Dairy farms on our books feed their cows up to ten times a day, and most of that labour goes into mixing and hauling. We want a self-driving feed mixing robot that is filled under the farm's dispensers, mixes the ration, lays it along the feed fence and pushes it back later.

1. Payload 625 kg of mixed ration at about 350 kg/m3. It must cut long hay and silage, and weigh the load to within 5 kg.
2. It lays feed out to either side while driving.
3. The dispensers drop feed over an area 1.2 m long and 0.8 m wide. Everything must pass under them at 2.5 m.
4. It fits doorways 1.65 m wide and turns end for end in a 4.2 m alley.
5. Empty mass at most 2.6 t, for slatted floors.
6. Laden, it drives at 2.5 km/h or more on the level, takes 10% ramps up to 10 m long, and crosses 40 mm thresholds, also from a standstill.
7. It charges at our existing docks: 48 V DC, 100 A, contacts centred 760 mm above the floor. It must manage four rounds without charging, each with 15 minutes of mixing and 15 minutes of driving.
8. People and cattle share the alley. At full speed it stops before touching anyone. Where it must creep close to things, it may push with no more than 300 N.
9. One person must be able to free a dead robot for towing without opening it up.
10. Barn air with ammonia and silage acid, hosing down, -5 to +40 °C.
11. 100 robots a year. Works cost at most 60,000 euros each, with all tooling written off over the first 300.

Choice of processes and suppliers is open.

**Design reasoning**

At 350 kg/m3 the 625 kg load fills 1.8 m3, so I want about 2.2 m3 to the brim. Empty mass I budget at 2,380 kg, which makes 3,005 kg laden. A 10% ramp then asks for 2.9 kN, plus 0.6 kN of rolling resistance at 2%.

**Keeping the drive wheels on the floor**

Turning end for end in 4.2 m rules out car steering. Two driven wheels at mid-length, steered by their difference in speed, spin the robot within its own length, with a castor fore and aft. On a rigid frame that layout fails at the foot of a ramp: the castors touch the floor 735 mm ahead of the axle and 865 mm behind it, so the drive wheels would hang about 40 mm in the air. Springs on the drive wheels would cure that, but their push wouldn't grow with the payload, which would rest on the castors and leave the drive wheels short of grip.

I put both drives and the front castor on one welded rocker instead. The chassis rests on its two pins, 240 mm ahead of the axle, and on the rear castor. The ramp's foot swings the rocker about 4.5 degrees; it has 6 either way. The rocker is two 20 mm sides, a 100 x 100 x 8 tube and two 15 mm ribs, all S355. Each 20 mm pin carries about 10 kN through two bushes, and bending decides: 5 kN x 20 mm = 100 Nm on 785 mm³ is 127 MPa, which 42CrMo4 bears easily.

With 400 mm wheels the ramp takes 3,500 x 0.2 / 2 = 350 Nm a wheel. A 40 mm threshold takes more: its edge bears the wheels 120 mm ahead of the axle, which shifts load to them from the front castor. That makes 7.5 kN x 735 / 615 = 9.0 kN a wheel, and 9.0 kN x 0.12 m = 1,080 Nm on a hard tyre. Once the solid rubber gives 2 mm on the edge, the arm is 117 mm, and 8.9 kN x 0.117 m = 1,040 Nm will do. A 0.85 kW motor through 75:1 gives 190 Nm continuously and 1,050 at peak, at 40 rpm or 3.0 km/h. A peak of 700 would stall at the threshold, and a 100:1 gearbox, which makes 930 of it, would drive at only 2.3 km/h. At half speed a 10 m ramp lasts 24 seconds, which the motors can bear. Each 10 Nm spring brake holds 750 Nm at the wheel, under the gearbox's 1,050. The wheel stands too far out for a gearbox shaft, so each hub has its own pair of taper bearings. Reckoned from the bearings' load centres, the outer one sees about 7.5 kN x 168 / 92 = 14 kN.

**A tub that fits between the posts**

Two augers would mix a longer tub, but a second auger with its drive adds some 300 kg and breaks the 2.6 t limit. One upright auger it is. An upright drum of 570 mm radius and 1,330 mm height holds only 1.36 m3. For 2.2 m3 it would be 1.45 m across, and with some 160 mm a side for posts and shell it would not pass a 1.65 m doorway. So the tub grows lengthwise: two half cylinders lean out at 16 and 22 degrees, with flat sides between them. That gives 2.2 m3, and plain rolls can form the walls. The tub is 304 stainless against silage acid, 4 mm in the walls and 8 mm in the floor.

If the whole load drags at a friction of 0.5 and a mean radius of 0.4 m, the auger needs 6,130 x 0.5 x 0.4 = 1,230 Nm. A 7.5 kW motor through 30:1 gives 1,350 Nm, and 3,000 at peak. Four bolted knives on the flights and two fixed ones through the rear wall cut the hay. The lowest flight is 12 mm thick and the others 8, because at 8 mm the lowest comes close to yield under half the load; 12 mm bears (12 / 8)² = 2.25 times as much.

Motor and gearbox hang on the tub, so their torque stays out of the scale. The tub stands on three shear-beam load cells and, apart from slack cables, touches nothing else; its collar ends about 10 mm under the cowl.

**Out to either side**

A door in each flank would need two actuators, and the feed would drop beside the drive wheels without any throw. One door in the front wall, 440 mm wide and 380 high, opens onto a 400 mm cross belt that runs either way at 0.8 m/s. The feed pushes on the door with less than 0.7 kN, so a 3 kN self-locking actuator has plenty in hand. The belt's drum motor pulls 17 / 0.04 = 425 N; 50 kg of feed at a friction of 0.4 needs about 200. A hinged flap closes each outlet, and lifting it past 15 degrees stops auger, belt and door. A curved rubber blade along each side pushes feed back.

**People in the alley**

A bumper stroke long enough to stop from 3 km/h would make the robot too long. Safety scanners at both ends watch 600 mm ahead instead. At 0.84 m/s, 0.1 s of reaction and 1 m/s2 of braking take 440 mm. With a field muted, and in any turn, no point of the outline may move faster than 0.1 m/s, and the robot stops within 21 mm of the bumper's 50 mm stroke. Its two springs push with 155 N at rest and 246 N fully in. Blows from the side can't move the bumper's rods, so its flanks carry rubber safety edges.

**Power from the existing dock**

The dock fixes 48 V. A round takes 180 A for the auger and 44 A for the wheels, a quarter of an hour each: 2.7 kWh. Four rounds take 10.8 kWh even without belt, controls and emptying, more than one 200 Ah battery holds, so there are two, with 19.2 kWh. In lead they would weigh about 550 kg instead of 200 and break the mass limit, so they are lithium-ion. Charged in frost, such cells can short and catch fire, so each battery has a 500 W heater, and its management lets no charge in below 5 °C. From -5 °C the warming takes 100 kg x 1 kJ/kgK x 10 K / 500 W = 2,000 s, a good half hour at the dock. They slide out sideways, once the service panel, the lower band and the bolted panel tabs on that side are off. The drives sit in a sealed cabinet on an aluminium plate, with heat sinks behind it. Cables run under and over the deck or along the upper frame, mostly through grommets, and cross to the rocker in slack loops.

**A large shell at 100 a year**

Injection moulds for panels up to 2.6 m long would swamp the cost aim when spread over 300 robots. The panels are thermoformed ASA, 4.5 mm thick (5 for the outlet panel), with sawn or routed edges. ASA grows about 3 mm over 1.3 m in 25 K, so each panel hangs in one close hole, or a close pair, and floats 3.5 mm in the others. The two bumpers are rotationally moulded. Frame and tub are mostly laser-cut plate, bent or rolled and welded, which needs fixtures but no dies. Motors, gearboxes, castors, cells and sensors are bought.

**Putting it together**

The chassis is welded and painted first. The rocker comes up from below with its drives fitted. Bumpers, cabinet, belt, pushers and load cells follow. The tub is lowered in whole, with auger, door and drive. Batteries, outlets and shell come last. Changing a wheel means taking off the lower band, the lips and one skirt bow, which is slow.

**Against the brief**

1. Volume: met, 2.2 m3 for 1.8. Payload: to be tested, because even at 12 mm the lowest flight of the auger comes close to yield at 0.5 x 2.25 = 1.12 times the load. Its fatigue has to be worked out first; it may need more braces. Cutting and 5 kg accuracy: to be tested.
2. Either side: met by the reversing belt; the spread is to be tested.
3. Filling: met, with an opening of 1,840 x 950 mm and a height of about 2.19 m.
4. Width: met, about 1,480 mm over the screw heads, and 1,590 with the safety edges that 8 asks for. That leaves 30 mm a side in a doorway, so steering through is to be tested. Turning: met, 3,785 mm.
5. Mass: not shown. The budget of 2,380 kg leaves 220 for the safety edges that 8 asks for; the parts' masses have to be added up.
6. Speed: met, 3.0 km/h. Ramp: met on torque; its grip, 3.5 / 15 = 0.23, is to be tested wet. I estimate 18 mm under the pusher's steel at the foot, and the rubber brushes a sharp crest; both are to be tested. Threshold from a standstill: to be tested, because 1,050 Nm a wheel is short of the 1,080 that a hard tyre takes, and enough only once the rubber gives 2 mm on the edge; the wheels' grip there is to be tested too. If they stall, the drives must grow. Each castor bears about 7 kN, and its 125 mm radius takes 7 x 92 / 85 = 7.6 kN of push at the edge: half the drive wheels' load, which a wet floor may not grip. Larger castors have to be worked out. With a run: to be tested.
7. Dock: met in voltage, current and height; whether its contacts reach 340 mm in over the rear bumper is to be tested. Four rounds: not shown. Belt and controls add up to 1.7 kWh to the 10.8, and the auger also turns while it empties: at 180 A through all the driving, 8.6 more. That makes 21.1 of 19.2, so its real draw has to be measured and the batteries sized to it.
8. Stopping: met on paper for anyone standing ahead, 440 mm of 600; missed for somebody who steps in closer than that. A wider scanner field must slow it to 0.1 m/s before anyone is that near; its size has to be worked out, and rounds will take longer. Beside the bare flanks in a turn: missed. Nothing there feels a touch, though the limit of 0.1 m/s holds in any turn, and makes one end for end last a minute. The flanks need safety edges too, which make the robot about 1,590 mm wide. How to hold and wire these has to be worked out, since the panels there are curved, float on their screws and come off for the batteries. Whether feed from the outlets trips those edges is to be tested. Push: 246 N at the bumpers from straight ahead, met; slanting contact and the safety edges are to be tested.
9. Freeing: met. Two locking handles beside the tow eye release the brakes from outside.
10. Climate: panel growth isn't shown, since the outlet panel's farthest screw, 1.5 m from its close hole, uses about 3 of the 3.5 mm even with the steel frame's own growth taken off; whether drilling and welding keep within the rest has to be worked out. At +40 °C the drives' plate reaches 62 °C, which their makers have to confirm. Charging the batteries below 0 °C: met on paper, since their heaters warm them to 5 °C first. The painted steel in ammonia and acid: to be tested. Hosing: to be tested, because the panels butt with open 3 mm gaps.
11. Cost: not costed; that must be done against the 60,000 euros before release. Thermoforming, laser-cut plate and bought drives serve it. Cutting the deck and hoops whole from plate works against it, since their middles become offcuts.

The model that follows has neither the wider scanner field nor the flanks' safety edges yet. I won't release it without them.

design.py (build123d, millimetres) builds the pieces and their assembly, and ends with product, the parts list, where each made piece names the folder of its shop programs. Its other words: bodies: what moves as one, the first standing still; joins: how the copies of a body hold; joints: a tree, each at 0 in the pose drawn; stops: copies that meet at the end of a range; couples: gears, screws, belts and cables; rolls: how it runs on the floor; springs: their two ends; cables: drawn only; order: each copy with the way it comes from, and how far; show: about six seconds of the product at work; along: threaded on before the wire is fixed; carries: the load of its use; yearly: how many are made in a year; spec: the ratings, loads, sizes and flows of such a product; drives: what moves each axis; tools: tool points with their payload; unit: two parts of one bought reducer or screw. Part 1 of 6:

FILE: design.py
"""Autonomous feed mixing robot: a weighed tub with one upright auger and a cross belt, on two drive wheels, in a thermoformed shell."""
import functools
import math
from bisect import bisect
from collections import defaultdict, namedtuple
from copy import deepcopy
from itertools import accumulate, pairwise

from build123d import *


# ================================================================ shell sizes
WALL = 4.5
WALLS = defaultdict(lambda: WALL, {"Outlet panel": 5})  # the largest panel is thickest
GAP = 3  # between two panels
FREE_FORM_TOLERANCE = 0.05  # of the models of formed, pressed and moulded pieces, whose processes hold some tenths
# Each row runs round the shell: half width and height at the side, reach and height at the nose, the same at the tail, fullness of the plan.
SKIN = [
    (650, 40, 1420, 40, 1250, 40, 1.9),
    (704, 120, 1497, 120, 1375, 120, 2.0),  # hem
    (727, 200, 1535, 200, 1440, 200, 2.35),
    (734, 280, 1549, 280, 1485, 280, 2.7),
    (735, 390, 1556, 390, 1525, 390, 2.95),
    (735, 520, 1558, 520, 1542, 520, 3.0),
    (734, 850, 1557, 850, 1542, 850, 3.0),
    (733, 1150, 1556, 1130, 1542, 1150, 3.0),
    (731, 1400, 1547, 1310, 1541, 1400, 3.0),
    (726, 1510, 1518, 1430, 1537, 1510, 3.0),  # shoulder under the waist
    (706, 1595, 1478, 1530, 1516, 1595, 3.0),
    (701, 1628, 1470, 1565, 1510, 1628, 3.0),  # waist groove
    (717, 1690, 1486, 1605, 1524, 1690, 3.0),
    (720, 1725, 1489, 1640, 1526, 1725, 3.0),  # ridge
    (706, 1870, 1448, 1835, 1474, 1850, 2.95),
    (675, 1965, 1466, 1945, 1428, 1945, 2.85),
    (654, 2004, 1502, 2014, 1410, 1988, 2.72),
    (641, 2025, 1546, 2056, 1452, 2018, 2.6),  # lip under the scanner slot
    (626, 2045, 1560, 2095, 1498, 2045, 2.5),  # edge of the visors
    (585, 2088, 1515, 2140, 1432, 2082, 2.45),
    (520, 2126, 1320, 2180, 1180, 2126, 2.5),  # crown
    (470, 2140, 1050, 2176, 990, 2140, 2.5),
    (200, 2174, 500, 2178, 520, 2174, 2.5),
]
HEM_Z, HEM_RISE, HEM_RISE_X = 122, 24, (700, 1030)  # hem and pusher rise toward both ends
WAIST_SEAM_Z = 505  # top of the lower band
MID_SEAM_X = -85
END_SEAM_Y = 260  # half width of the nose and tail panels, and of the visors
BAND_END = {1: [(1092, 372, 0), (1056, 295, 150), (1046, 146, 0)], -1: [(-1111, 530, 0), (-1107, 310, 200), (-1048, 146, 0)]}  # x, z and radius of its seams, from the top down
COWL_SEAM = (1822, 1876, 1828)  # height at its rear end, middle and front end
COWL_NECK_X = 1068  # where that seam turns down round the nose's cheek
COWL_BACK = [(-1158, 1780, 0), (-1015, 2005, 300), (-885, 2082, 300), (-735, 2146, 0)]  # x, z and radius of the leaning seam behind the cowl
MASK_Z = {1: 1595, -1: 1735}  # lowest edge of the cowl at the nose (1), and of the mask at the tail (-1)
SLOT_Z = {1: (2046, 2102), -1: (2010, 2054)}  # scanner slots, under the visors
SLOT_END = {1: (1250, 2032, 2082), -1: (1210, 2010, 2050)}  # where their wings end: reach, lower and upper edge
CHIN_TOP_Z = 620
BUMPER_SLOT_Z = (264, 352)
BUMPER_SLOT_X, BUMPER_SLOT_MIDDLE = {1: 1116, -1: 1145}, {1: 430, -1: 400}  # its round tips, where the lips close behind the horns; half of what is cut from ahead
EYE_SLOT_Z, EYE_SLOT_Y = (172, 199), 280  # in the lips, for the safety scanners
RESCUE_NOTCH = ((295, 410), (55, 468))  # in the tail chin, for the brakes' release handles and for the tow eye: half width and top of each
FILL_OPENING = (-30, 1840, 950, 440)  # middle, length, width, corner radius
OUTLET_X = 860
OUTLET_Z = (530, 1138)
OUTLET_HALF = (345, 285)  # half width at the sill and at the head
OUTLET_R = (85, 150)
THROAT_Y = 612  # floor of the funnel round the outlet
BROW_Y = 682  # the swelling that the funnel is sunk into
FUNNEL_W = 62
CORNER_VIEW, FLANK_VIEW = 45, 20  # the seams near the ends are trimmed from these slants
SEAT_SLOPE = 11
GRIP_SIZE = (108, 72)
GRIP_CUP = (84, 52, 26)
GRIP_SCREWS = [(-26, -48), (-26, 48)]  # in its upper corners

# ================================================================ chassis sizes
SKIRT_HOOP_Z, DECK_Z, NOSE_BOW_Z, MID_HOOP_Z, TOP_HOOP_Z = (112, 118), (415, 425), (540, 545), (1255, 1260), (1715, 1720)
PLAN_INSET = 14  # of the deck and hoops from the shell's outside
DECK_NOSE_X, NOSE_BOW_X, NOSE_BOW_Y = 1275, 1220, 600
WELL_X, WELL_W = (-690, 250), 340  # the auger drive hangs through it
RAIL_T, RAIL_Y = 15, 390
RAIL_TIP_Z, RAIL_LOW_Z = 268, 130
RAIL_ARCH, RAIL_WINDOWS = (103, 325), [(595, 250), (865, 130)]  # over the hub: half width and top; each window's middle and length
LASHING_EYE, TOW_EYE = (1150, 250, 40), (-1468, 40)  # in the rails: x, z and diameter; in the deck's tail: x and diameter
WHEEL_WELL = (220, 150)  # in the deck, over each drive wheel
WEB_T, WEB_R, WEB_FOOT = 10, 16, 85  # cross members, outriggers, legs
CROSS_X, MID_CROSS_X, MID_CROSS_LOW_Z = 1049, 355, 200
RIB_WAY = (105, 305)  # in the middle member, for the rocker's ribs: half width and top
OUTRIGGER_X, OUTRIGGER_Y = 330, 665
SKIRT_BOLT_RUN, SKIRT_BOLT_Y = 60, (635, 270)  # from the web; on the outriggers and on the cross members
CABLE_WAY = (230, 390, 230, 32)  # middle y and z, length, height
HOOP_WAY, GROMMET_WALL, BARB = (44, 180, 20), 2, 0.8
POST_W, POST_WALL, VENT = 40, 4, (4, 60)
POSTS = [(-1230, 490), (-330, 655), (250, 655), (1200, 465)]
HOOP_OPENING = [(-1160, 480, 20), (-800, 590, 300), (-400, 618, 300), (480, 618, 100), (620, 570, 100), (900, 570, 200), (1160, 440, 40)]
TAB_T, TAB_W, TAB_R, TAB_FOOT, TAB_END, TAB_HOLD = 8, 35, 10, 55, 16, 24
KNEE_FOOT, TAB_BOLTS, CHIN_BLOCK = 42, (40, 68), (20, 14)  # of a leaning knee; from a bolted tab's face; width and depth
SHORT_TAB_RISE = 45
MAST_X, MAST_W = 1170, 330
SHELF_L, SHELF_W, SHELF_H, SHELF_T = 220, 140, 32, 4
LIDAR_X, LIDAR_BODY, LIDAR_EYE_Z, LIDAR_SCREWS = 1339, (110, 110, 66), 85, (80, 80)
GUARD_X, GUARD_BODY, GUARD_EYE_Z, GUARD_ARM = {1: 1460, -1: 1345}, (104, 104, 36), 50, (110, 27)  # the safety scanners hang head down; their arms' width and height
GUARD_Z, GUARD_SCREWS = sum(EYE_SLOT_Z) / 2 + GUARD_EYE_Z, (80, 56)
GUARD_ARM_X = {1: 1512, -1: 1437}  # where the arms end; each carries the middle of a lip too

# ---------------------------------------------------------------- rocker
# It carries both drive wheels and the front castor, and the chassis rests on its pivots and on the rear castor. No wheel is sprung, and all four stay loaded.
ROCKER_T, ROCKER_Y, ROCKER_SWING = 20, 365, 6  # its sides' thickness and outer faces; either way, where the foot or crest of a 10% ramp asks for 4.5
ROCKER_X, ROCKER_LOW_Z, HORN_HALF = (-100, 285), 92, 30  # the ends of its sides; the horn over each hub meets the deck at the end of the swing
BEAM_W, BEAM_WALL, BEAM_AT = 100, 8, (150, 160)  # the square tube between the sides, and its x and z
RIB_T, RIB_WRAP, RIB_PLAY = 15, 18, 0.2  # each is forked, and slides onto the tube from ahead
CASTOR_SEAT_X, CASTOR_SEAT_W, CASTOR_SEAT_T = (600, 892), 150, 20
PIVOT_X, PIVOT_Z, PIVOT_D, PIVOT_LUG_R = 240, 200, 20, 32
BOSS_D, BOSS_L, BUSH = 45, 60, (23, 30, 21.5, 1.5)  # the bush: outside, flange, length, flange thickness
SHIM, PIVOT_PLAY = (PIVOT_D, 28, 2), 0.25  # DIN 988 rings, picked to leave this play at each end of a boss
FORK_GAP = BOSS_L + 2 * (BUSH[3] + SHIM[2] + PIVOT_PLAY)  # between a rail and its pivot lug
BOSS = [(BUSH[0] / 2, -BOSS_L / 2), (BOSS_D / 2, -BOSS_L / 2), (BOSS_D / 2, BOSS_L / 2), (BUSH[0] / 2, BOSS_L / 2)]
PIN_GRIP, PIN_END = RAIL_T + FORK_GAP + WEB_T, 29
PIVOT_PIN = [(0, -PIN_GRIP - PIN_END), (8, -PIN_GRIP - PIN_END), (8, -PIN_GRIP), (9.98, -PIN_GRIP), (9.98, 0), (15, 0), (15, 8), (0, 8)]

# ---------------------------------------------------------------- wheel drives; z runs out from the rocker's outer face
WHEEL_D, WHEEL_W, TRACK = 400, 120, 1050
WHEEL_RATIO = 75
HUB_FACE, WHEEL_DISC_T, WHEEL_SPIGOT, WHEEL_PCD = 150, 12, 94, 140  # five M14 bolts
TAPER_BEARING = (50, 90, 21.75, 17, 20)  # 30210: bore, outside, width, cup, cone
CUP_Z, SEAL_Z, SEAL_D = (12, 64), 89, 60
FLANGE_D, FLANGE_T, HOUSING_PCD, HOUSING_SPIGOT, HOUSING_END = 180, 16, 150, 110, 100
PILOT_Z, PILOT_R = -ROCKER_T - 5, HOUSING_SPIGOT / 2 - 0.02  # the spigot reaches through the rocker's side and centres the gearbox on the bearings; g6
CUP_SEAT_R, CONE_SEAT_R = 44.98, 25.01  # P7 and m6
HUB_Z, AXLE_END, GEAR_SEAT_D, AXLE_THREAD_Z = (104, 180), (-155, 178), 40, (-22, -8)
KEYS = {"Hub key": (14, 9, 70, 141, 25, 5.5), "Gear key": (12, 8, 90, -100, 20, 5)}  # DIN 6885: width, height, length, middle, shaft radius, depth
GEAR_AXIS_Z, GEAR_BACK_Z, WHEEL_MOTOR_X, WHEEL_MOTOR_BOLTS = -95, -160, 125, 116
HOUSING = [(CUP_SEAT_R, PILOT_Z), (PILOT_R, PILOT_Z), (PILOT_R, 0), (FLANGE_D / 2, 0), (FLANGE_D / 2, FLANGE_T), (60, FLANGE_T), (60, HOUSING_END), (CUP_SEAT_R, HOUSING_END),
           (CUP_SEAT_R, CUP_Z[1]), (40, CUP_Z[1]), (40, CUP_Z[0]), (CUP_SEAT_R, CUP_Z[0])]
AXLE = [(0, AXLE_END[0]), (GEAR_SEAT_D / 2 - 0.02, AXLE_END[0]), (GEAR_SEAT_D / 2 - 0.02, AXLE_THREAD_Z[0] - 1), (CONE_SEAT_R, AXLE_THREAD_Z[0] - 1), (CONE_SEAT_R, CUP_Z[1] + TAPER_BEARING[2]),
        (SEAL_D / 2, CUP_Z[1] + TAPER_BEARING[2]), (SEAL_D / 2, HUB_Z[0]), (24.99, HUB_Z[0]), (24.99, AXLE_END[1]), (0, AXLE_END[1])]
HUB = [(25, HUB_Z[0]), (45, HUB_Z[0]), (45, HUB_FACE - FLANGE_T), (FLANGE_D / 2, HUB_FACE - FLANGE_T), (FLANGE_D / 2, HUB_FACE), (WHEEL_SPIGOT / 2 - 0.1, HUB_FACE), (WHEEL_SPIGOT / 2 - 0.1, HUB_Z[1]), (25, HUB_Z[1])]
HUB_WASHER, LOCK_WASHER, AXLE_TAP, KEY_ROOM = (72, 8), (17, 25.4, 3.4), (16, 34), 0.3
BRAKE, ENCODER = (110, 50), (58, 36)  # diameter and length
BRAKE_LEVER, BRAKE_ABUTMENT = (30, 92, 12), 60  # the hand release: degrees from the socket, radius of its wire, thickness; how far behind the brake the wire's sheath ends
RELEASE_AT, RELEASE_LUG, RELEASE_L = (-1430, 240, 382), (40, 18), 30  # the handles that pull those wires; their lugs' width and depth under the hole; the length of their barrels

# ---------------------------------------------------------------- castors
CASTOR_X, CASTOR_D, CASTOR_W, CASTOR_H, CASTOR_TRAIL = 800, 250, 80, 290, 65
CASTOR_PLATE, CASTOR_BOLTS = (175, 140, 10), (140, 105)  # four M12 bolts
PEDESTAL, PEDESTAL_TAIL = (200, 200), (70, 25)  # length and width; its tail passes under the cables: height, and radius where it leaves the legs

# ---------------------------------------------------------------- tub, weighing and door
AUGER_X, FLOOR_Z, FLOOR_T, TUB_H, TUB_R, TUB_T = 50, 660, 8, 1330, 570, 4
TUB_LEAN, TUB_SPLIT = {1: 16, -1: 22}, 20  # front and rear wall; half the side's foot
RIM_W, RIM_T, LIP = 34, 6, (650, 620)
CHUTE_Y, CHUTE_H = 303, 220  # the cheeks on the lip: their inner faces and height
COLLAR_R, COLLAR_X = 587, {1: 474, -1: -553}  # the fill collar's ends: outside radius and middles
COLLAR_TOP = {1: [(0, 2054), (150, 2056), (295, 2086), (415, 2120), (510, 2140), (600, 2150)], -1: [(0, 2042), (150, 2040), (295, 2066), (415, 2094), (510, 2110), (600, 2114)]}  # about 10 under the cowl
COLLAR_SIDE_TOP = [(300, 2064), (-300, 2064)]
LIFTING_LUG_X, LIFTING_LUG_Z, LIFTING_EYE = (-380, 340), 1930, 25
NECK_D, RING_D, RING_T, RING_PCD = 222, 520, 20, 340
GEAR_FLANGE_D, FLOOR_RIB_TOE = 380, (10, 50)  # a rib's inner end: its gap to the gearbox's flange, and its depth
LEG_R, LEG_TURNS, LEG_HEEL, LEG_W = 420, (0, 130, -130), 65, 80
FOOT, FOOT_T, GUSSET = (-95, 30), 20, (560, 80)  # the foot's ends, from its spigot; the gusset's reach and depth
CELL_SIZE, CELL_BOLTS, CELL_TURNS, PAD_T = (130, 32, 32), (-76.2, -101.6), (90, 0, 0), 20  # shear beam
MOUNT, MOUNT_SPIGOT, MOUNT_GROOVE = (70, 36), 20, (14, 10)  # elastomer bearing: diameter and height; the groove in its spigot: diameter and width
LEG_Z = DECK_Z[1] + PAD_T + CELL_SIZE[2] + MOUNT[1]
TANK_AT = (385, 555)
DOORWAY, DOOR_T, DOOR_H, DOOR_HALF, DOOR_LIFT = (440, 380), 5, 410, 24.8, 400
GUIDE_TURN, GUIDE_L, GUIDE_PITCH, SPACER, KEEPER, SLIDE_T = 26.6, 840, 190, (30, 8), (64, 10), 3
DOOR_GAP = 4.5  # from the wall; the door runs between acetal strips, with 2.4 of play across it and 3 at each edge
SILL = (TUB_R + TUB_T) * math.tan(math.radians(TUB_LEAN[1]))  # how far up its own axis the front wall meets the floor
ACTUATOR_X, ACTUATOR_Z, ACTUATOR_L, EYE_W, LUG_T = 620, 260, 1060, 25, 8
PISTON_Z, STROKE_SPARE = (525, 555), 25  # with the door shut; what is left of the stroke at each end
CLEVIS_GRIP = EYE_W + 1 + 2 * LUG_T + 0.5
CLEVIS_END, CLIP_GROOVE = 5, (9, 1.15)  # for a DIN 6799 clip
CLEVIS_PIN = [(0, -CLEVIS_GRIP - CLEVIS_END), (5.97, -CLEVIS_GRIP - CLEVIS_END), (5.97, 0), (9, 0), (9, 4), (0, 4)]
COUNTER_TURN, COUNTER_Z, COUNTER_L, COUNTER_REACH, COUNTER_BOLTS = 45, 640, 300, 130, (42, 230)
BLADE_T, BEVEL = 10, 15
KNIFE_SHIM_T = 1.5  # on each side of a counter knife; thinner or thicker ones take up what the cheeks pull in welding
CHEEK_GAP = BLADE_T + 2 * KNIFE_SHIM_T

# ---------------------------------------------------------------- auger; z is measured from the tub's floor
AUGER_RATIO = 30
TUBE_D, TUBE_WALL, TUBE_Z = 250, 8, (6, 840)
DRIVE_FLANGE_Z, DRIVE_RING_T, DRIVE_PCD, DRIVE_SPIGOT = 270, 15, 180, 120  # ten M14 bolts
FLIGHT_T, FLIGHT_PITCH, FLIGHT_Z, FLIGHT_R = 8, 380, 12, (545, 520, 420, 350, 290)
FIRST_FLIGHT_T = 12  # the lowest flight bears the most; its extra thickness lies on top, so that it keeps its gap to the floor
FLIGHT_BORE, FLIGHT_ROOT = TUBE_D / 2 + 0.1, 0.07  # each end leaves half the root gap of its butt weld
KICKER, KICKER_TURN, BRACE, BRACE_TURNS = (380, 535, 120), 25, (400, 90), (115, 165)
KNIFE_TURNS, KNIFE_BOLTS, HOLDER = (400, 490, 580, 670), (36, 60), (-40, 62, 110)
KNIFE = [(12, -130), (130, 30), (130, 65, 10), (12, 65, 5)]  # the first side cuts
LIFTING_BAR, CAP_T = (22, 20), 6
AUGER_MOTOR_Z, AUGER_MOTOR_X, IEC_FLANGE = -290, -190, (300, 265, 230, 38)  # IEC 132 B5: flange, bolt circle, spigot, shaft

# ---------------------------------------------------------------- cross belt and outlets
BELT_W, BELT_T, ROLLER_D, ROLLER_Y, ROLLER_Z, BELT_SPAN = 400, 3, 80, 555, 555, 420
SIDE_T, SIDE_FOOT, SIDE_TOP_Z, SIDE_BOLT_Y = 4, 38, {1: 930, -1: 645}, 440
SKIRTING, SKIRTING_Z, SKIRTING_SCREW_Y = (1150, 34, 15), 616, (-530, -370, -125, 125, 370, 530)  # laps the belt's edges by 5
BOARDING_Y, BOARDING_Z = LIP[1] / 2 + 6, (600, FLOOR_Z + CHUTE_H)  # beside the chute, clear of the weighed tub
SPOUT_Y, SPOUT_TOP_Z, SPOUT_T, SPOUT_FOOT, SPOUT_SCREWS = (601, 645), 535, 3, 32, (140, 19)  # its screws' spacing, and how far they lie from its back
SCRAPER, SCRAPER_SCREW_X = (60, 8), (-150, 0, 150)  # height and thickness
TAKE_UP, SPOUT_SLOT = 20, 7.5  # the idler's travel, and the width of the slots that let a spout follow it
BED_T, BED_L, BED_H, BED_SCREW_Y = 3, 980, 45, (-400, 0, 400)
MAGNET_SIZE, MAGNET_Z, MAGNET_SCREWS = (300, 120, 30), 760, (240, 80)
IDLER_L, IDLER_WALL, IDLER_CAP_L, BALL_BEARING = 405, 3, 20, (20, 47, 14)  # 6204
OUTER_SEAT_R, INNER_SEAT_R, IDLER_SPACER = 23.49, 10.005, (20.3, 28, 4)  # N7 and k6; bore, outside, thickness
DRUM_L, DRUM_CROWN, COLLAR, TAKE_UP_LUG, TAKE_UP_GAP = 410, 0.5, (30, 20), (24, 12), 30
IDLER_CAP = [(20, 0), (ROLLER_D / 2 - IDLER_WALL - 0.1, 0), (ROLLER_D / 2 - IDLER_WALL - 0.1, IDLER_CAP_L - 3), (ROLLER_D / 2, IDLER_CAP_L - 3), (ROLLER_D / 2, IDLER_CAP_L),
             (OUTER_SEAT_R, IDLER_CAP_L), (OUTER_SEAT_R, IDLER_CAP_L - BALL_BEARING[2]), (20, IDLER_CAP_L - BALL_BEARING[2])]
IDLER_SHOULDER = IDLER_L / 2 + 3 - BALL_BEARING[2]
IDLER_AXLE = [(r, side * z) for side in (-1, 1) for r, z in [(12.5, IDLER_SHOULDER), (INNER_SEAT_R, IDLER_SHOULDER), (INNER_SEAT_R, BELT_SPAN / 2), (0, BELT_SPAN / 2)][::side]]
FLAP_Y, FLAP_Z, FLAP_T, FLAP_H, FLAP_GAP, FLAP_SWING = 615, 1075, 3, 130, 8, 60
STRIP_W, STRIP_FLANGE, STRIP_SCREW_X = 600, 38, (-200, 0, 200)
HINGE_X, HINGE_SIZE, HINGE_T, HINGE_EYE, HINGE_SCREWS = 142, 50, 2, 8, (30, 32)
CURTAIN_T, CURTAIN_LAP, CURTAIN_SCREW_X, HEM_ARCH = 3, 30, (-240, -80, 80, 240), (165, 42)
BELLY_H, BELLY_R, BELLY_SLOPE, BELLY_BLEND, BELLY_UP = 66, 480, 28, 75, 60  # the curtain's dome: height, radius, steepest slope, radius at its foot, and its middle over the hem
FLAP_TRIP, VANE_X, VANE_R, VANE_TURN = 15, 40, 88, 30  # so far open, a flap has drawn its vane off the sensor; the vane's edge, in degrees under the level
FLAP_SENSOR_R, SENSOR_GAP, BRACKET_T, BRACKET_Y = 70, 2, 4, (15, 75)  # from the hinge; the bracket's foot on the strip

# ---------------------------------------------------------------- bumpers and pusher
LENGTH = 3785
BUMPER_R, BUMPER_Z, BUMPER_ROUND, BUMPER_WALL = {1: 605, -1: 570}, (280, 345), 30, 6
BUMPER_X = {end: LENGTH / 2 - r for end, r in BUMPER_R.items()}
BUMPER_NOTCH = (1352, 430)  # between the horns, for the rails
HORN_X, HORN_R = {1: 1040, -1: 1095}, 35  # each flank runs back into its slot and curls in under the lip: the reach of its tip, and the tip's radius
DOME_X, DOME_R, DOME_H = 1420, 434, 190  # on the front bumper: middle, radius at its foot, and height
DOME_ROUNDS, DOME_DRAFT, DOME_FOOT = (850, 100), 8, 8  # the radii of crown and shoulder; the step's slope from the upright, and the radius at its foot
DISH, DISH_BLEND = (45, 69, 12), 20  # in the rear bumper's top: its edge and its floor from the rim, and its depth
DISH_Y, DISH_R = 470, 100  # the half width that the dish is drawn in from, and its corners
FLANK_IN, FLANK_TURN, FLANK_BLENDS = 55, 60, (35, 12)  # each flank is set back under a safety edge so deep, which switches after 8 and gives 35 more
EDGE_START, EDGE_SEAM_IN = 58, 67  # the turn at which an edge begins, and how far from the rim its seam lies on the bumper's top
EDGE_WAY = 50  # it is pushed over the horn from so far behind the side
EDGE_LEG, EDGE_LEG_BACK, EDGE_SCREW_IN, EDGE_SCREW_TURNS = (115, 40, 4), 50, 101, (66, 79, 92)  # its edges from the rim, and its thickness; how far it runs along the flank
EDGE_RIBS, EDGE_RIB, EDGE_RIB_SLANT, EDGE_RIB_Z = (5, 2.8, 85), (10, 36, 2.5), 35, 24  # count, degrees between them and middle; width, length, height
BUMPER_TRAVEL, CARRIER_T, CARRIER_W, CARRIER_BAR_T = 50, 8, 800, 15
CARRIER_X, CARRIER_R = DECK_NOSE_X + BUMPER_TRAVEL, 490  # its back edge, and its round front from the middle of that edge
CARRIER_SCREWS = [(1420, 350), (1630, 330), (1770, 110)]
ROD_D, ROD_Y, ROD_Z, ROD_TAP = 40, 230, 315, (10, 22)
SLEEVE, SLEEVE_PCD, SLEEVE_SEAT = (60, 151, 75, 13), 78, 4.4  # LMK40L: outside, length, square flange, its thickness
HANGER_X, HANGER_EDGE, HANGER_WAY = 760, (178, 262), (300, 104)  # it holds a rod's second sleeve: its face; its inner and lower edge; middle and length of its cable way
BUMPER_SPRING = (3, 49, 8, 210, CARRIER_X - CROSS_X - SLEEVE[1])
STOP_DISC, STOP_COLLAR = (124, 6), (ROD_D + 0.5, 62, 12)
SENSOR_OFF, SENSOR_L, SENSOR_OUT = 54, 60, 10  # its face stands clear of the hanger, 2 from the disc
PUSHER_R, PUSHER_Y, PUSHER_HALF = 2600, 700, 24.5  # radius and half width over the clamp strips, half angle
PUSHER_FLAT, PUSHER_END_R, PUSHER_END = 14, 505, 89  # a short flat leads into the arc round each end, which runs to this turn; the two pushers meet under the bumpers
CLAMP_T, BLADE_RUBBER_T, BACKING_T, JOINT_T = 3, 10, 8, 2
CLAMP_LOW_Z, JOINT_LOW_Z, PUSHER_SCREW_Z, CLAMP_RISE = 78, 56, 95, 30  # the strips' lower edge and their screws rise with the hem
BLADE_EDGE = [(1070, 92), (850, 64), (600, 44), (0, 12)]
PUSHER_TURNS, PUSHER_END_TURNS, JOINT_TURNS = (0.55, 2.65, 4.75, 9.1, 13.4, 17.7, 22), (30, 48, 66, 84), (0.2, 5.1)
JOINT_SCREWS = 3
SKIRT_HOOP_W, SKIRT_PLATE_X, SKIRT_SPLIT_Y = 60, (1020, 1250), 220  # between these reaches the bow is a plate

# ---------------------------------------------------------------- electrics
BATTERY, BATTERY_AT, BATTERY_BOLTS, BATTERY_FOOT = (390, 460, 400), (-930, 235), (422, 180), (450, 420, 6)  # the bolts' spacing, and how far out they lie
BATTERY_GUIDE, BATTERY_CATCH = (900, 11, 10), (75, 30)  # length, width, height; half its length, and its height
CABINET, CABINET_T, CABINET_X, LID_T, LID_LIP = (580, 750, 150), 3, -1190, 2, 30
GASKET, LID_GAP = (15, 6), 4  # foam, squeezed by a third
PLATE, PLATE_STUDS = (560, 566, 10), [(x, y) for x in (-265, 265) for y in (-272, 272)]
SINK, SINK_AT, SINK_SCREWS, SINK_TAP, SINK_FAN_L = (125, 400, 60), [(165, 6), (-60, 6)], (90, 302), 14, 25  # on the cabinet's back, behind the inverter and the drives
CABINET_BOLTS, LID_SCREW_Y = [(x, z) for x in (-262, 262) for z in (30, 118)], (-300, 0, 300)
ENTRY, ENTRY_X, ENTRY_Z = (170, 44), 140, 105
BOARD, BOARD_R, BOARD_SCREWS, BOARD_T, STANDOFF_L = (120, 80), 2, (110, 70), 1.6, 20
# Each device: width, height and depth, and its terminals.
DEVICES = {
    "Isolator": (90, 90, 70, 3), "Main fuse": (130, 60, 40, 4), "Contactor": (90, 90, 80, 3), "Distributor": (240, 60, 45, 11), "Auger inverter": (220, 160, 70, 7),
    "Motor drive": (130, 100, 50, 5), "Converter": (130, 110, 45, 7), "Navigation computer": (160, 110, 60, 6), "Machine controller": (140, 100, 45, 13), "Safety controller": (250, 100, 80, 23),
}
DEVICE_AT = {
    "Isolator": [(0, 215)], "Main fuse": [(115, 215)], "Contactor": [(-95, 215), (-195, 215), (230, 215)], "Distributor": [(-110, 115)], "Auger inverter": [(165, 65)],
    "Motor drive": [(212, -85), (72, -85), (-68, -85)], "Converter": [(-25, 22)], "Navigation computer": [(-190, 22)], "Machine controller": [(-210, -90)], "Safety controller": [(-145, -205)],
}
SWITCH_SHAFT, SWITCH_SOCKET, BUTTON_HOLE = 8, 20, 22.5  # the isolator's square shaft, and how deep it goes in at each end
BOARD_AT = {"Weighing board": (52, -215), "Relay board": (190, -215)}
BOARD_PLUGS = {
    "Weighing board": {"supply": (-36, 29), "data": (36, 31), "left cell": (-32, -29), "front cell": (0, -29), "right cell": (32, -29)},
    "Relay board": {"supply": (-40, 31), "safety": (5, 31), "inputs": (36, 31), "left brake": (-30, -31), "right brake": (-10, -31), "left lamps": (18, -31), "right lamps": (38, -31)},
}
EAR, LEDGE, LEDGE_Z, BATTERY_ENTRY_Y = 14, 24, 25, 315
ANTENNA, ANTENNA_STUD, ANTENNA_AT = (22, 130), 16, (1370, 130)  # one stands on each end of the top hoop, where only a plastic panel covers it
# Each entry plate: the cables that pass it, with their diameters.
ENTRIES = {
    "Power entry": {"auger U": 12, "auger V": 12, "auger W": 12, "right motor": 12, "left motor": 12, "belt": 9, "door": 8, "right brake": 6, "left brake": 6, "right band sonars": 5,
                    "front right bumper": 5, "rear right bumper": 5, "nose right edge": 4, "tail right edge": 4},
    "Signal entry": {"tail left edge": 4, "nose left edge": 4, "rear left bumper": 5, "front left bumper": 5, "front guard": 6, "left band sonars": 5, "left encoder": 6, "right encoder": 6,
                     "left cell": 5, "front cell": 5, "right cell": 5, "auger encoder": 6, "door bus": 5, "rear guard": 6},
    "Top entry": {"left flap": 5, "left lamps": 5, "left rear sonar": 5, "front antenna": 6, "pendant": 6, "front scanner": 8, "front stop": 6, "rear scanner": 8, "charge plus": 10, "charge minus": 10,
                  "rear stop": 6, "front sonars": 5, "reset": 5, "rear antenna": 6, "right rear sonar": 5, "right lamps": 5, "right flap": 5},
    "Battery entry": {"left plus": 14, "left minus": 14, "left fans": 4, "right fans": 4, "right minus": 14, "right plus": 14},
}

# ---------------------------------------------------------------- standard parts
PITCH = {3: 0.5, 5: 0.8, 6: 1, 8: 1.25, 10: 1.5, 12: 1.75, 14: 2, 16: 2}
HEXAGON = {4: 7, 5: 8, 6: 10, 8: 13, 10: 16, 12: 18, 14: 21, 16: 24, 24: 36}
HEAD_H = {8: 5.3, 10: 6.4, 12: 7.5, 14: 8.8}
CAP_HEAD, BUTTON_HEAD, SUNK_HEAD = {3: 5.5, 5: 8.5, 6: 10, 8: 13, 10: 16, 14: 21, 16: 24}, {4: 7.6, 5: 9.5, 6: 10.5, 8: 14}, 26.9
KEY_SIZE = {3: 2.5, 4: 2.5, 5: 3, 6: 4, 8: 5, 10: 6, 12: 8, 14: 12, 16: 14}
NUT_H, LOCK_NUT_H = {8: 6.8, 10: 8.4}, {4: (3.2, 5), 5: (4.7, 6.2), 6: (5.2, 7), 8: (6.8, 9.2), 10: (8.4, 11.4), 12: (10.8, 14.4), 16: (14.8, 19.6)}
CLINCH_HOLE, WASHERS = 8.7, {4: (4.3, 9, 0.8), 6: (6.4, 12, 1.6), 16: (17, 30, 3), 24: (25, 44, 4)}
# Each panel hangs in one close hole, or a close pair at its middle, and grows up to 3 from there in 25 K; its other holes leave it 3.5.
PANEL_HOLE, LOCATING_HOLE, LOCATING_PAIR, PANEL_SCREW = 17, 10.5, 11, (10, 26, 11)  # the screw's shoulder, flange and length of thread
PANEL_WASHER, WASHER_ROOM = (9.7, 25, 5), 4  # EPDM, tight on a shoulder that is so much longer than the wall; with 0.5 either way on the wall it is squeezed 10 to 30%


# ================================================================ helpers
def cos(a):
    return math.cos(math.radians(a))


def sin(a):
    return math.sin(math.radians(a))


def tan(a):
    return math.tan(math.radians(a))


def ease(f):
    f = min(max(f, 0), 1)
    return f * f * (3 - 2 * f)


def path(corners, closed=False):
    """Lines through corners (x, y); a corner (x, y, r) is rounded."""
    points, edges, ends = [Vector(c[0], c[1]) for c in corners], [], []
    for k, (p, c) in enumerate(zip(points, corners)):
        if len(c) < 3 or not c[2]:
            ends.append((p, None, p))
            continue
        a, b = (points[k - 1] - p).normalized(), (points[(k + 1) % len(points)] - p).normalized()
        half = math.acos(a.dot(b)) / 2
        ends.append((p + a * (c[2] / math.tan(half)), p + (a + b).normalized() * (c[2] / math.sin(half) - c[2]), p + b * (c[2] / math.tan(half))))
    for k, (start, middle, end) in enumerate(ends):
        if middle is not None:
            edges.append(Edge.make_three_point_arc(start, middle, end))
        if (closed or k + 1 < len(ends)) and (end - ends[(k + 1) % len(ends)][0]).length > 1e-6:
            edges.append(Edge.make_line(end, ends[(k + 1) % len(ends)][0]))
    return Wire(edges)


def outline(corners):
    """The face inside a closed path, looking up."""
    face = Face(path(corners, closed=True))
    return face if face.normal_at().Z > 0 else -face


def oblong(length, width, r=0, at=(0, 0)):
    return outline([(at[0] + a * length / 2, at[1] + b * width / 2, r) for a, b in ((-1, -1), (1, -1), (1, 1), (-1, 1))])


def both_ends(corners):
    """A half outline and its mirror image about x = 0."""
    return corners + [(-c[0], *c[1:]) for c in corners[::-1] if c[0]]


def both_edges(corners):
    return corners + [(c[0], -c[1], *c[2:]) for c in corners[::-1] if c[1]]


def beside(corners, by):
    """An open path's corners, moved so far to its left."""
    points = [Vector(c[0], c[1]) for c in corners]
    ways = [(b - a).normalized() for a, b in zip(points, points[1:])]
    moved = []
    for k, (p, c) in enumerate(zip(points, corners)):
        a, b = ways[max(k - 1, 0)], ways[min(k, len(ways) - 1)]
        q = p + Vector(-a.Y - b.Y, a.X + b.X) * (by / (1 + a.dot(b)))
        moved.append((q.X, q.Y, c[2] - by * math.copysign(1, a.cross(b).Z) if len(c) > 2 and c[2] else 0))
    return moved


def folded(points, t, r=None):
    """The section of a bent sheet whose middle runs through the points; r is the inside radius."""
    corners = [points[0], *((*p, (r or t) + t / 2) for p in points[1:-1]), points[-1]]
    return outline(beside(corners, t / 2) + beside(corners, -t / 2)[::-1])


def block(x, y, z):
    return Solid.make_box(x[1] - x[0], y[1] - y[0], z[1] - z[0], Plane((x[0], y[0], z[0])))


def free_form(part):
    """A large piece that curves both ways, with the modelling tolerance that suits it. At the kernel's own, the shell takes over ten million facets to show."""
    part = deepcopy(part)
    for corner in part.vertices():
        corner.wrapped.TShape().UpdateTolerance(FREE_FORM_TOLERANCE)
    return part


def frame(at, z, x):
    return Plane(at, x_dir=x, z_dir=z).location


def mirrored(place):
    """The same place on the far side, for a piece that is symmetric about its own XZ plane."""
    p = Plane(place)
    return frame(*[(v.X, -v.Y, v.Z) for v in (p.origin, p.z_dir, p.x_dir)])


def both_sides(places):
    return [q for p in places for q in ([p, mirrored(p)] if abs(p.position.Y) > 1 else [p])]


def ring_of(r, count, start=0):
    return [(r * cos(start + 360 * k / count), r * sin(start + 360 * k / count)) for k in range(count)]


def grid(x, y):
    return [(a * x / 2, b * y / 2) for a in (-1, 1) for b in (-1, 1)]


# ================================================================ the skin
STEPS = [sum(math.dist(a[k:k + 2], b[k:k + 2]) for k in (0, 2, 4)) / 3 for a, b in zip(SKIN, SKIN[1:])]
RUN = [0, *accumulate(STEPS)]
RATES = [[(v - u) / h for u, v in zip(a, b)] for a, b, h in zip(SKIN, SKIN[1:], STEPS)]
SLOPES = [RATES[0], *([2 * p * q / (p + q) if p * q > 0 else 0 for p, q in zip(a, b)] for a, b in zip(RATES, RATES[1:])), RATES[-1]]


@functools.cache
def skin_row(run):
    """The row at that distance up the shell, on curves that never overshoot the given rows."""
    k = min(max(bisect(RUN, run) - 1, 0), len(STEPS) - 1)
    h = STEPS[k]
    t = (run - RUN[k]) / h
    return [(1 + 2 * t) * (1 - t) ** 2 * a + t * (1 - t) ** 2 * h * p + t * t * (3 - 2 * t) * b + t * t * (t - 1) * h * q
            for a, b, p, q in zip(SKIN[k], SKIN[k + 1], SLOPES[k], SLOPES[k + 1])]


def skin_point(turn, run):
    """A point of the shell's outside; turn goes from the nose (0) over the near side to the tail (180)."""
    half, side_z, nose, nose_z, tail, tail_z, n = skin_row(run)
    r = (abs(cos(turn)) ** n + abs(sin(turn)) ** n) ** (-1 / n)
    u, fore = r * cos(turn), ease(0.5 + r * cos(turn))
    x, y = u * (tail + (nose - tail) * fore), half * r * sin(turn)
    z = side_z + ((nose_z if u > 0 else tail_z) - side_z) * u ** 4
    swell = ease((x - 700) / 400) * ease((1500 - x) / 360) * ease((z - 240) / 280) * ease((1440 - z) / 320)
    return x, -y - math.copysign(swell * max(BROW_Y - abs(y), 0) * ease((abs(y) - 200) / 330), y), z


def normal(surface, s, t):
    """The direction that points out of a surface."""
    (ax, ay, az), (bx, by, bz) = ([q - p for p, q in zip(surface(s - ds, t - dt), surface(s + ds, t + dt))] for ds, dt in ((0, 2), (0.2, 0)))
    return Vector(ay * bz - az * by, az * bx - ax * bz, ax * by - ay * bx).normalized()


def under(surface, s, t, depth):
    return Vector(surface(s, t)) - normal(surface, s, t) * depth if depth else Vector(surface(s, t))


def skin_at(x=None, y=None, z=None, turn=None, end=1):
    """Turn and run of the place on the near side that has two given coordinates; end says nose (1) or tail (-1) where x is open."""
    def miss(a, s):
        return [v - w for v, w in zip((*skin_point(a, s), a), (x, y, z, turn)) if w is not None]
    a = turn if turn is not None else 90 - 70 * (end if x is None else x / 1560)
    s = RUN[-3] if z is None else RUN[bisect([row[1] for row in SKIN], z) - 1]
    for _ in range(60):
        (f, g), (fa, ga), (fs, gs) = miss(a, s), miss(a + 0.01, s), miss(a, s + 0.1)
        if abs(f) + abs(g) < 1e-4:
            break
        fa, ga, fs, gs = (fa - f) / 0.01, (ga - g) / 0.01, (fs - f) / 0.1, (gs - g) / 0.1
        a -= min(max((f * gs - g * fs) / (fa * gs - ga * fs), -8), 8)
        s -= min(max((g * fa - f * ga) / (fa * gs - ga * fs), -40), 40)
    return a, s


def on_skin(**where):
    return Vector(skin_point(*skin_at(**where)))


def thirds(values):
    return [a + (b - a) * (k / 3) for a, b in zip(values, values[1:]) for k in range(3)] + [values[-1]]


def poles(points):
    """The poles of the cubic arcs that pass through each four points."""
    arcs = [(a, (b * 18 - a * 5 - c * 9 + d * 2) / 6, (a * 2 - b * 9 + c * 18 - d * 5) / 6) for a, b, c, d in zip(*(points[k::3] for k in range(4)))]
    return [p for arc in arcs for p in arc] + points[-1:]


def lofted(rows):
    """A smooth solid through closed rows of points, the first and last of them flat. It is laid in small patches, which cut and mesh truly."""
    net = list(zip(*(poles(list(column)) for column in zip(*(poles(row) for row in rows)))))
    patches = [Face.make_bezier_surface([row[i:i + 4] for row in net[j:j + 4]]) for j in range(0, len(net) - 1, 3) for i in range(0, len(net[0]) - 1, 3)]
    lids = [Face(Wire([Edge.make_bezier(*row[i:i + 4]) for i in range(0, len(row) - 1, 3)])) for row in (net[0], net[-1])]
    return Solid(Shell(patches + lids))


def skin_body(turns, rows, depth):
    """The part of the body between two turns and two rows, like a slice of cake; or the room so far inside it."""
    angles, runs = thirds(range(turns[0], turns[1] + 1, 8)), thirds(RUN[rows[0]:rows[1] + 1])
    net = [[under(skin_point, a, run, depth) for a in angles] for run in runs]
    low, high = min(p.Z for p in net[0]) - 20, max(p.Z for p in net[-1]) + 8
    foot, head = ([Vector(0.9 * p.X, 0.9 * p.Y, z) for p in row] for row, z in ((net[0], low), (net[-1], high)))
    net = [*zip(*(thirds(pair)[:3] for pair in zip(foot, net[0]))), *net, *zip(*(thirds(pair)[1:] for pair in zip(net[-1], head)))]
    if turns[1] - turns[0] < 360:
        hubs = [Vector(0, 0, low + (high - low) * k / (len(net) - 1)) for k in range(len(net))]
        net = [[*thirds([hub, row[0]])[:3], *row, *thirds([row[-1], hub])[1:]] for hub, row in zip(hubs, net)]
    return lofted([list(row) for row in net])


def outlet_corners(inset=0):
    """The outlet's edge, seen from the side."""
    (z0, z1), (w0, w1), (r0, r1) = OUTLET_Z, OUTLET_HALF, OUTLET_R
    edge = [(OUTLET_X, z0), (OUTLET_X + w0, z0, r0), (OUTLET_X + w1, z1, r1), (OUTLET_X - w1, z1, r1), (OUTLET_X - w0, z0, r0), (OUTLET_X, z0)]
    return beside(edge, inset)[1:-1]


OUTLET_EDGE = path(outlet_corners(), closed=True)
FUNNEL_IN = 12  # the funnel starts so far inside the edge


@functools.cache
def outlet_station(turn):
    p, way = OUTLET_EDGE.position_at(turn % 360 / 360), OUTLET_EDGE.tangent_at(turn % 360 / 360)
    return p.X, p.Y, way.Y, -way.X


def funnel_point(turn, out):
    """A point of the rolled lip round the outlet, so far out from its edge; the sill is the widest part."""
    x, z, nx, nz = outlet_station(turn)
    spread = out * (1 + 0.6 * ease(-nz) * ease(out / FUNNEL_W))
    x, z, f = x + nx * spread, z + nz * spread, (out + FUNNEL_IN) / (FUNNEL_W + FUNNEL_IN)
    skin_y = skin_point(*skin_at(x=x, z=z))[1]
    return x, -THROAT_Y + (skin_y + THROAT_Y) * (1 - (1 - min(f, 1)) ** 2) + 12 * f * (1 - f), z


def funnel_body(depth):
    outs, turns = thirds([-FUNNEL_IN, 8, 28, 50, 78]), thirds(range(0, 361, 9))
    net = [[under(funnel_point, a, out, depth) for a in turns] for out in outs]
    floor, mouth = ([Vector(p.X + (OUTLET_X - p.X) * k, y, p.Z + (sum(OUTLET_Z) / 2 - p.Z) * k) for p in row] for row, y, k in ((net[0], -THROAT_Y + 5 + depth, 0.04), (net[-1], -780, -0.1)))
    net = [*zip(*(thirds(pair)[:3] for pair in zip(floor, net[0]))), *net, *zip(*(thirds(pair)[1:] for pair in zip(net[-1], mouth)))]
    return lofted([list(row) for row in net])


# ================================================================ seats: the flat-bottomed hollows that screws and fittings sit in
Hollow = namedtuple("Hollow", "depth profile floor", defaults=(None, None))  # round, with a profile; or oblong, with a floor
SPOT = Hollow(3, [(0, 0), (15, 0), (71, 11)])
DIMPLE = Hollow(11.5, [(0, 0), (19.5, 0, 20), (36, 9, 32), (80, 17)])
WIDE_SPOT = Hollow(2.5, [(0, 0), (24, 0), (80, 11)])
LIP_SPOT = Hollow(4, [(0, 0), (15, 0), (71, 13)])
SWITCH_SPOT = Hollow(2.5, [(0, 0), (33, 0), (89, 11)])
STOP_BOWL = Hollow(30, [(0, 0), (44, 0, 20), (84, 27, 30), (140, 36)])
LAMP_SIZE, CHARGE_SIZE = (72, 22), (180, 70)
Seat = namedtuple("Seat", "place hollow")
Mount = namedtuple("Mount", "panel plate seats")  # one stay: what it carries, and the height of the face that it is welded to


def seat(hollow, tilt=None, face=None, **where):
    """A seat on the near side. Its place has z out of the shell and y level; face and tilt, if given, say where z points."""
    a, s = skin_at(**where)
    n = normal(skin_point, a, s)
    face = math.degrees(math.atan2(n.X, -n.Y)) if face is None else face
    tilt = math.degrees(math.asin(n.Z)) if tilt is None else tilt
    out, level = Vector(sin(face) * cos(tilt), -cos(face) * cos(tilt), sin(tilt)), Vector(cos(face), sin(face), 0)
    return Seat(frame(Vector(skin_point(a, s)) - out * hollow.depth, out, level.cross(out)), hollow)


def tabs(rise, lean, *uses):
    """Tabs of one kind. Each use names panel, plate, side of the plate, hollow and places."""
    return [Mount(panel, plate[side > 0], [seat(hollow, tilt=side * lean, z=plate[side > 0] + side * (rise + (hollow.depth + WALLS[panel]) * sin(lean)), **(p if isinstance(p, dict) else {"x": p}))])
            for panel, plate, side, hollow, *places in uses for p in places]


def knee(panel, plate, x, *rows, hollow=SPOT):
    """A stay with seats (height, tilt) above one another, in the upright plane that the first one faces."""
    first = seat(hollow, tilt=rows[0][1], x=x, z=rows[0][0])
    p, level, seats = first.place.position, Plane(first.place).y_dir, [first]
    for z, tilt in rows[1:]:
        for _ in range(12):
            x -= (on_skin(x=x, z=z) - p).dot(level) * level.X
        seats.append(seat(SPOT, tilt=tilt, face=math.degrees(math.atan2(level.Y, level.X)), x=x, z=z))
    return [Mount(panel, plate, seats)]


NOSE, TAIL, CHIN, MASK = dict(y=-190, end=1), dict(y=-190, end=-1), dict(y=-120, end=-1), dict(y=-310, end=-1)  # screws at the two ends
COWL_SCREW_Z, MASK_SCREW_Z, LAMP_SCREW_Z, SKIRT_SCREW_Z = (1903, 2008), 1893, 1812, 222
STAYS = {
    "Short tab": tabs(SHORT_TAB_RISE, 0, ("Lower band", DECK_Z, 1, SPOT, 0, -1060), ("Lower band", DECK_Z, -1, WIDE_SPOT, -372, 372),
                      ("Tail panel", MID_HOOP_Z, 1, SPOT, TAIL), ("Nose chin", NOSE_BOW_Z, 1, SPOT, 1478)),
    "Tab": tabs(65, 0, ("Service panel", MID_HOOP_Z, -1, DIMPLE, -165), ("Outlet panel", DECK_Z, 1, DIMPLE, 455)),
    "Long tab": tabs(155, 0, ("Service panel", DECK_Z, 1, DIMPLE, -1395, -740, -165), ("Tail panel", DECK_Z, 1, DIMPLE, TAIL),
                     ("Outlet panel", NOSE_BOW_Z, 1, DIMPLE, 1405), ("Nose panel", NOSE_BOW_Z, 1, SPOT, NOSE)),
    "Leaning tab": tabs(45, 6, ("Service panel", TOP_HOOP_Z, 1, DIMPLE, -1075, -670, -165), ("Outlet panel", TOP_HOOP_Z, 1, DIMPLE, 370, 975), ("Lower band", DECK_Z, -1, SPOT, -1050),
                        ("Nose panel", MID_HOOP_Z, 1, SPOT, NOSE)),
    "Steep tab": tabs(45, 17, ("Outlet panel", MID_HOOP_Z, 1, DIMPLE, 1280), ("Cowl", TOP_HOOP_Z, 1, SPOT, 1345), ("Tail mask", TOP_HOOP_Z, 1, SPOT, MASK),
                      ("Nose panel", TOP_HOOP_Z, 1, SPOT, NOSE), ("Tail panel", TOP_HOOP_Z, 1, SPOT, TAIL)),
    "Chin tab": tabs(22, -5, ("Tail chin", DECK_Z, 1, SPOT, -1240, CHIN)),
    "Middle skirt knee": knee("Lower band", SKIRT_HOOP_Z[1], 0, (SKIRT_SCREW_Z, -7)),
    "Front skirt knee": knee("Lower band", DECK_Z[0], 975, (292, -16), (SKIRT_SCREW_Z, -30)),
    "Nose lip knee": knee("Nose lip", SKIRT_HOOP_Z[1], 1170, (SKIRT_SCREW_Z, -35)),
    "Tail lip knee": knee("Tail lip", SKIRT_HOOP_Z[1], -1200, (SKIRT_SCREW_Z, -42)),
    "Shoulder knee": knee("Outlet panel", MID_HOOP_Z[1], 1235, (1473, 10), hollow=DIMPLE),
    "Tail cowl knee": knee("Cowl", TOP_HOOP_Z[1], -980, (1865, 17), (2002, 30)),
    "Rear cowl knee": knee("Cowl", TOP_HOOP_Z[1], -375, *zip(COWL_SCREW_Z, (19, 30))),
    "Middle cowl knee": knee("Cowl", TOP_HOOP_Z[1], 100, *zip(COWL_SCREW_Z, (19, 29))),
    "Front cowl knee": knee("Cowl", TOP_HOOP_Z[1], 895, *zip(COWL_SCREW_Z, (17, 28))),
    "Nose mask knee": knee("Cowl", TOP_HOOP_Z[1], 1050, (MASK_SCREW_Z, 15)),
    "Tail mask knee": knee("Tail mask", TOP_HOOP_Z[1], -1130, (MASK_SCREW_Z, 23)),
    "Nose lamp knee": knee("Cowl", TOP_HOOP_Z[1], 1115, (LAMP_SCREW_Z, 12)),
    "Tail lamp knee": knee("Tail mask", TOP_HOOP_Z[1], -1203, (LAMP_SCREW_Z, 18)),
}
VISOR_SCREW, VISOR_TILT = (1210, -150), 86

VISOR_SEAT = {end: seat(SPOT, tilt=VISOR_TILT, face=-90, x=end * VISOR_SCREW[0], y=VISOR_SCREW[1]) for end in (1, -1)}
LIP_SEATS = {name: seat(LIP_SPOT, tilt=tilt, face=90 * end, y=-GUARD_ARM[0] / 2 - SHORT_TAB_RISE, z=z, end=end)
             for name, end, z, tilt in (("Nose lip", 1, 230, -14), ("Tail lip", -1, 222, -29))}  # on short tabs beside the safety scanners
HUNG_AT = {"Service panel": (-670, 1765), "Outlet panel": (370, 1765), "Lower band": (0, 470), "Cowl": (100, COWL_SCREW_Z[0]), "Tail mask": (-1130, MASK_SCREW_Z)}  # x and z of their locating screws
GRIP_SEATS = [seat(Hollow(3, floor=GRIP_SIZE), tilt=0, x=x, z=1185) for x in (-1105, -402)]
SONAR_SEATS = {
    "Lower band": [seat(WIDE_SPOT, x=x, z=455) for x in (-593, 335)],
    "Nose chin": [seat(WIDE_SPOT, x=1378, z=546)],
    "Service panel": [seat(WIDE_SPOT, x=-1462, z=607)],
}
LAMP_SEATS = {"Cowl": seat(Hollow(2.5, floor=LAMP_SIZE), x=1235, z=1778), "Tail mask": seat(Hollow(2.5, floor=LAMP_SIZE), x=-1295, z=1812)}
STOP_SEATS = {name: seat(STOP_BOWL, tilt=0, face=90 * end, turn=90 - 90 * end, z=z) for name, end, z in (("Nose panel", 1, 1000), ("Tail panel", -1, 1170))}
SWITCH_Z = DECK_Z[1] + CABINET[1] / 2 + DEVICE_AT["Isolator"][0][1]
SWITCH_SEAT, RESET_SEAT = seat(SWITCH_SPOT, tilt=0, face=-90, turn=180, z=SWITCH_Z), seat(WIDE_SPOT, y=-150, z=SWITCH_Z, end=-1)  # the pendant's socket mirrors the reset button
CHARGE_SEAT, CHARGE_SCREW_X = seat(Hollow(4, floor=CHARGE_SIZE), tilt=0, face=-90, turn=180, z=760), 78
FITTING_HOLE = 4.5


def screw_seats(panel):
    others = {"Nose visor": VISOR_SEAT[1], "Tail visor": VISOR_SEAT[-1], **LIP_SEATS}
    return [s for mounts in STAYS.values() for m in mounts if m.panel == panel for s in m.seats] + ([others[panel]] if panel in others else [])


def screw_holes(panel):
    """Each screw's seat with its hole. The end panels are located by the pair of screws nearest their middle."""
    def miss(s):
        x, y, z = s.place.position
        return math.dist((x, z), HUNG_AT[panel]) if panel in HUNG_AT else (round(-y, -1), -z)
    located = min(screw_seats(panel), key=miss)
    return [(s, [(s.place, PANEL_HOLE if s is not located else LOCATING_HOLE if panel in SIDE_PANELS else LOCATING_PAIR)]) for s in screw_seats(panel)]


def panel_seats(panel):
    """Every seat of a panel (of the near one, where there are two), with its holes as (place, diameter)."""
    seats = screw_holes(panel) + [(s, [(s.place, 24.5)]) for s in SONAR_SEATS.get(panel, [])]
    seats += [(fitted[panel], [(fitted[panel].place, d)]) for fitted, d in ((LAMP_SEATS, 10.5), (STOP_SEATS, BUTTON_HOLE)) if panel in fitted]
    if panel == "Service panel":
        seats += [(s, [(s.place * Pos(*at), FITTING_HOLE) for at in GRIP_SCREWS]) for s in GRIP_SEATS]
    if panel == "Tail panel":
        seats.append((CHARGE_SEAT, [(CHARGE_SEAT.place * Pos(0, y), FITTING_HOLE if y else 25) for y in (-CHARGE_SCREW_X, 0, CHARGE_SCREW_X)]))
        seats += [(s, [(s.place, BUTTON_HOLE)]) for s in (SWITCH_SEAT, RESET_SEAT)]
    if panel not in SIDE_PANELS:
        seats += [(s._replace(place=mirrored(s.place)), [(mirrored(p), d) for p, d in holes]) for s, holes in seats if abs(s.place.position.Y) > 1]
    return seats


def seat_body(s, depth):
    """The hollow of a seat, or what lies so far under it."""
    if s.hollow.profile:
        side = beside(s.hollow.profile, -depth)
        top = side[-1][1] + 30
        return s.place * Rot(0, 0, 37) * Solid.revolve(Plane.XZ * outline([*side, (side[-1][0], top), (0, top)]), 360, Axis.Z)
    (width, length), grow, height = s.hollow.floor, 2 + depth * tan(SEAT_SLOPE / 2), s.hollow.depth + depth + 8
    rims = [s.place * Pos(0, 0, z) * oblong(length + 2 * g, width + 2 * g, 6 + g).outer_wire() for z, g in ((-depth, grow), (height - depth, grow + height / tan(SEAT_SLOPE)))]
    return Solid.make_loft(rims, ruled=True)


# ================================================================ panels
# Each panel is formed along its pull and sawn to a box; seams that aren't flat are routed.
FAR = 1700
SIDE_PANELS = ("Service panel", "Outlet panel", "Lower band", "Cowl", "Tail mask")
SIDE_Y, END_Y, LIP_Z = (-FAR, -END_SEAM_Y - GAP), (-END_SEAM_Y, END_SEAM_Y), (HEM_Z + HEM_RISE, BUMPER_SLOT_Z[1] - GAP)
PANELS = {
    "Service panel": ("-Y", (-FAR, MID_SEAM_X - GAP / 2), SIDE_Y, (WAIST_SEAM_Z + GAP, COWL_SEAM[1])),
    "Outlet panel": ("-Y", (MID_SEAM_X + GAP / 2, FAR), SIDE_Y, (BUMPER_SLOT_Z[1], COWL_SEAM[1])),
    "Lower band": ("-Y", (-1130, 1110), SIDE_Y, (HEM_Z, WAIST_SEAM_Z)),
    "Cowl": ("-Y", (-1150, FAR), SIDE_Y, (MASK_Z[1], 2300)),
    "Tail mask": ("-Y", (-FAR, -784), SIDE_Y, (MASK_Z[-1], 2300)),
    "Nose panel": ("+X", (1300, FAR), END_Y, (CHIN_TOP_Z + GAP, SLOT_Z[1][0])),
    "Tail panel": ("-X", (-FAR, -1300), END_Y, (WAIST_SEAM_Z + GAP, SLOT_Z[-1][0])),
    "Nose chin": ("+X", (1300, FAR), (-FAR, FAR), (BUMPER_SLOT_Z[1], CHIN_TOP_Z)),
    "Tail chin": ("-X", (-FAR, BAND_END[-1][0][0] - GAP / 2), (-FAR, FAR), (BUMPER_SLOT_Z[1], WAIST_SEAM_Z)),
    "Nose lip": ("+X", (1030, FAR), (-FAR, FAR), LIP_Z),
    "Tail lip": ("-X", (-FAR, -1030), (-FAR, FAR), LIP_Z),
    "Nose visor": ("+Z", (780, FAR), END_Y, (SLOT_Z[1][1], 2300)),
    "Tail visor": ("+Z", (-FAR, -840), END_Y, (SLOT_Z[-1][1], 2300)),
}
SLICES = {  # the turns and rows of the skin that each panel is cut from
    "Service panel": ((84, 172), (4, 15)), "Outlet panel": ((8, 104), (3, 15)), "Lower band": ((10, 170), (0, 6)), "Cowl": ((8, 160), (9, 22)), "Tail mask": ((110, 174), (12, 22)),
    "Nose panel": ((-28, 28), (5, 18)), "Tail panel": ((152, 208), (4, 18)), "Nose chin": ((-52, 52), (3, 6)), "Tail chin": ((128, 232), (3, 6)),
    "Nose lip": ((-60, 60), (0, 4)), "Tail lip": ((120, 240), (0, 4)), "Nose visor": ((-52, 52), (17, 22)), "Tail visor": ((128, 232), (17, 22)),
}
SIDE, TOP = Plane.XZ, Plane.XY
CORNER, FLANK = ({end: Plane(Rot(0, 0, end * slant) * SIDE.location) for end in (1, -1)} for slant in (CORNER_VIEW, FLANK_VIEW))
ASLANT = Plane(Rot(CORNER_VIEW, 0, 0) * Rot(0, -FLANK_VIEW, 0))
ROUTER_R = 8  # least inside radius of a routed edge


def sighted(view, r=0, **where):
    """A place of the skin as a corner of a seam in that view."""
    p = view.to_local_coords(on_skin(**where))
    return p.X, p.Y, r


def seen(end, z, r=0, **where):
    return sighted(CORNER[end], r, z=z, end=end, **where)


ARCH = [(-1170, COWL_SEAM[0] - 12), (-640, COWL_SEAM[1] - 12, 6000), (-100, COWL_SEAM[1] - 1, 6000), (640, COWL_SEAM[1] - 3, 3000), (1110, COWL_SEAM[2] - 14)]
DIP = [(MID_SEAM_X - 30, WAIST_SEAM_Z + GAP), (385, WAIST_SEAM_Z + GAP, 70), (470, BUMPER_SLOT_Z[1] - GAP, 130), (1130, BUMPER_SLOT_Z[1] - GAP)]
LEAN = [sighted(ASLANT, r, x=x, z=z) for x, z, r in COWL_BACK]


def arch_at(x):
    """The height of the arched seam on its last stretch."""
    (x0, z0, _), (x1, z1) = ARCH[-2:]
    return z0 + (z1 - z0) * (x - x0) / (x1 - x0)


CHEEK = {
    1: [seen(1, COWL_SEAM[2] - 8, 10, x=COWL_NECK_X), seen(1, 1660, 200, x=1135), seen(1, MASK_Z[1] - GAP, 500, x=1340), seen(1, MASK_Z[1] - GAP, y=-200)],
    -1: [seen(-1, MASK_Z[-1] - GAP, y=-200), seen(-1, MASK_Z[-1] - GAP, 300, y=-330), seen(-1, 1765, 300, x=-1280), seen(-1, COWL_SEAM[0] + 5, x=-1095)],
}
JAW = [seen(1, BUMPER_SLOT_Z[1] - 14, x=1280), seen(1, BUMPER_SLOT_Z[1] + 35, 70, x=1332), seen(1, CHIN_TOP_Z + GAP, 70, x=1350), seen(1, CHIN_TOP_Z + GAP, y=-200)]
DOME_ARCH = [(495, BUMPER_SLOT_Z[1] - 12), (448, 360, 30), (432, 432, 90), (215, 540, 600)]  # half of the cut-out over the front bumper
Trim = namedtuple("Trim", "view edge scrap deep")


def trim(view, seam, side, gap=GAP / 2, margin=420, deep=(200, FAR)):
    """A routed edge: the scrap lies above (side 1) or below (-1) a seam that runs to the right."""
    edge = beside(seam, side * -gap)
    far = max(side * c[1] for c in edge) * side + side * margin
    return Trim(view, edge if side > 0 else edge[::-1], [*edge, (edge[-1][0], far), (edge[0][0], far)], deep)


def window(view, corners, deep):
    return Trim(view, None, corners, deep)
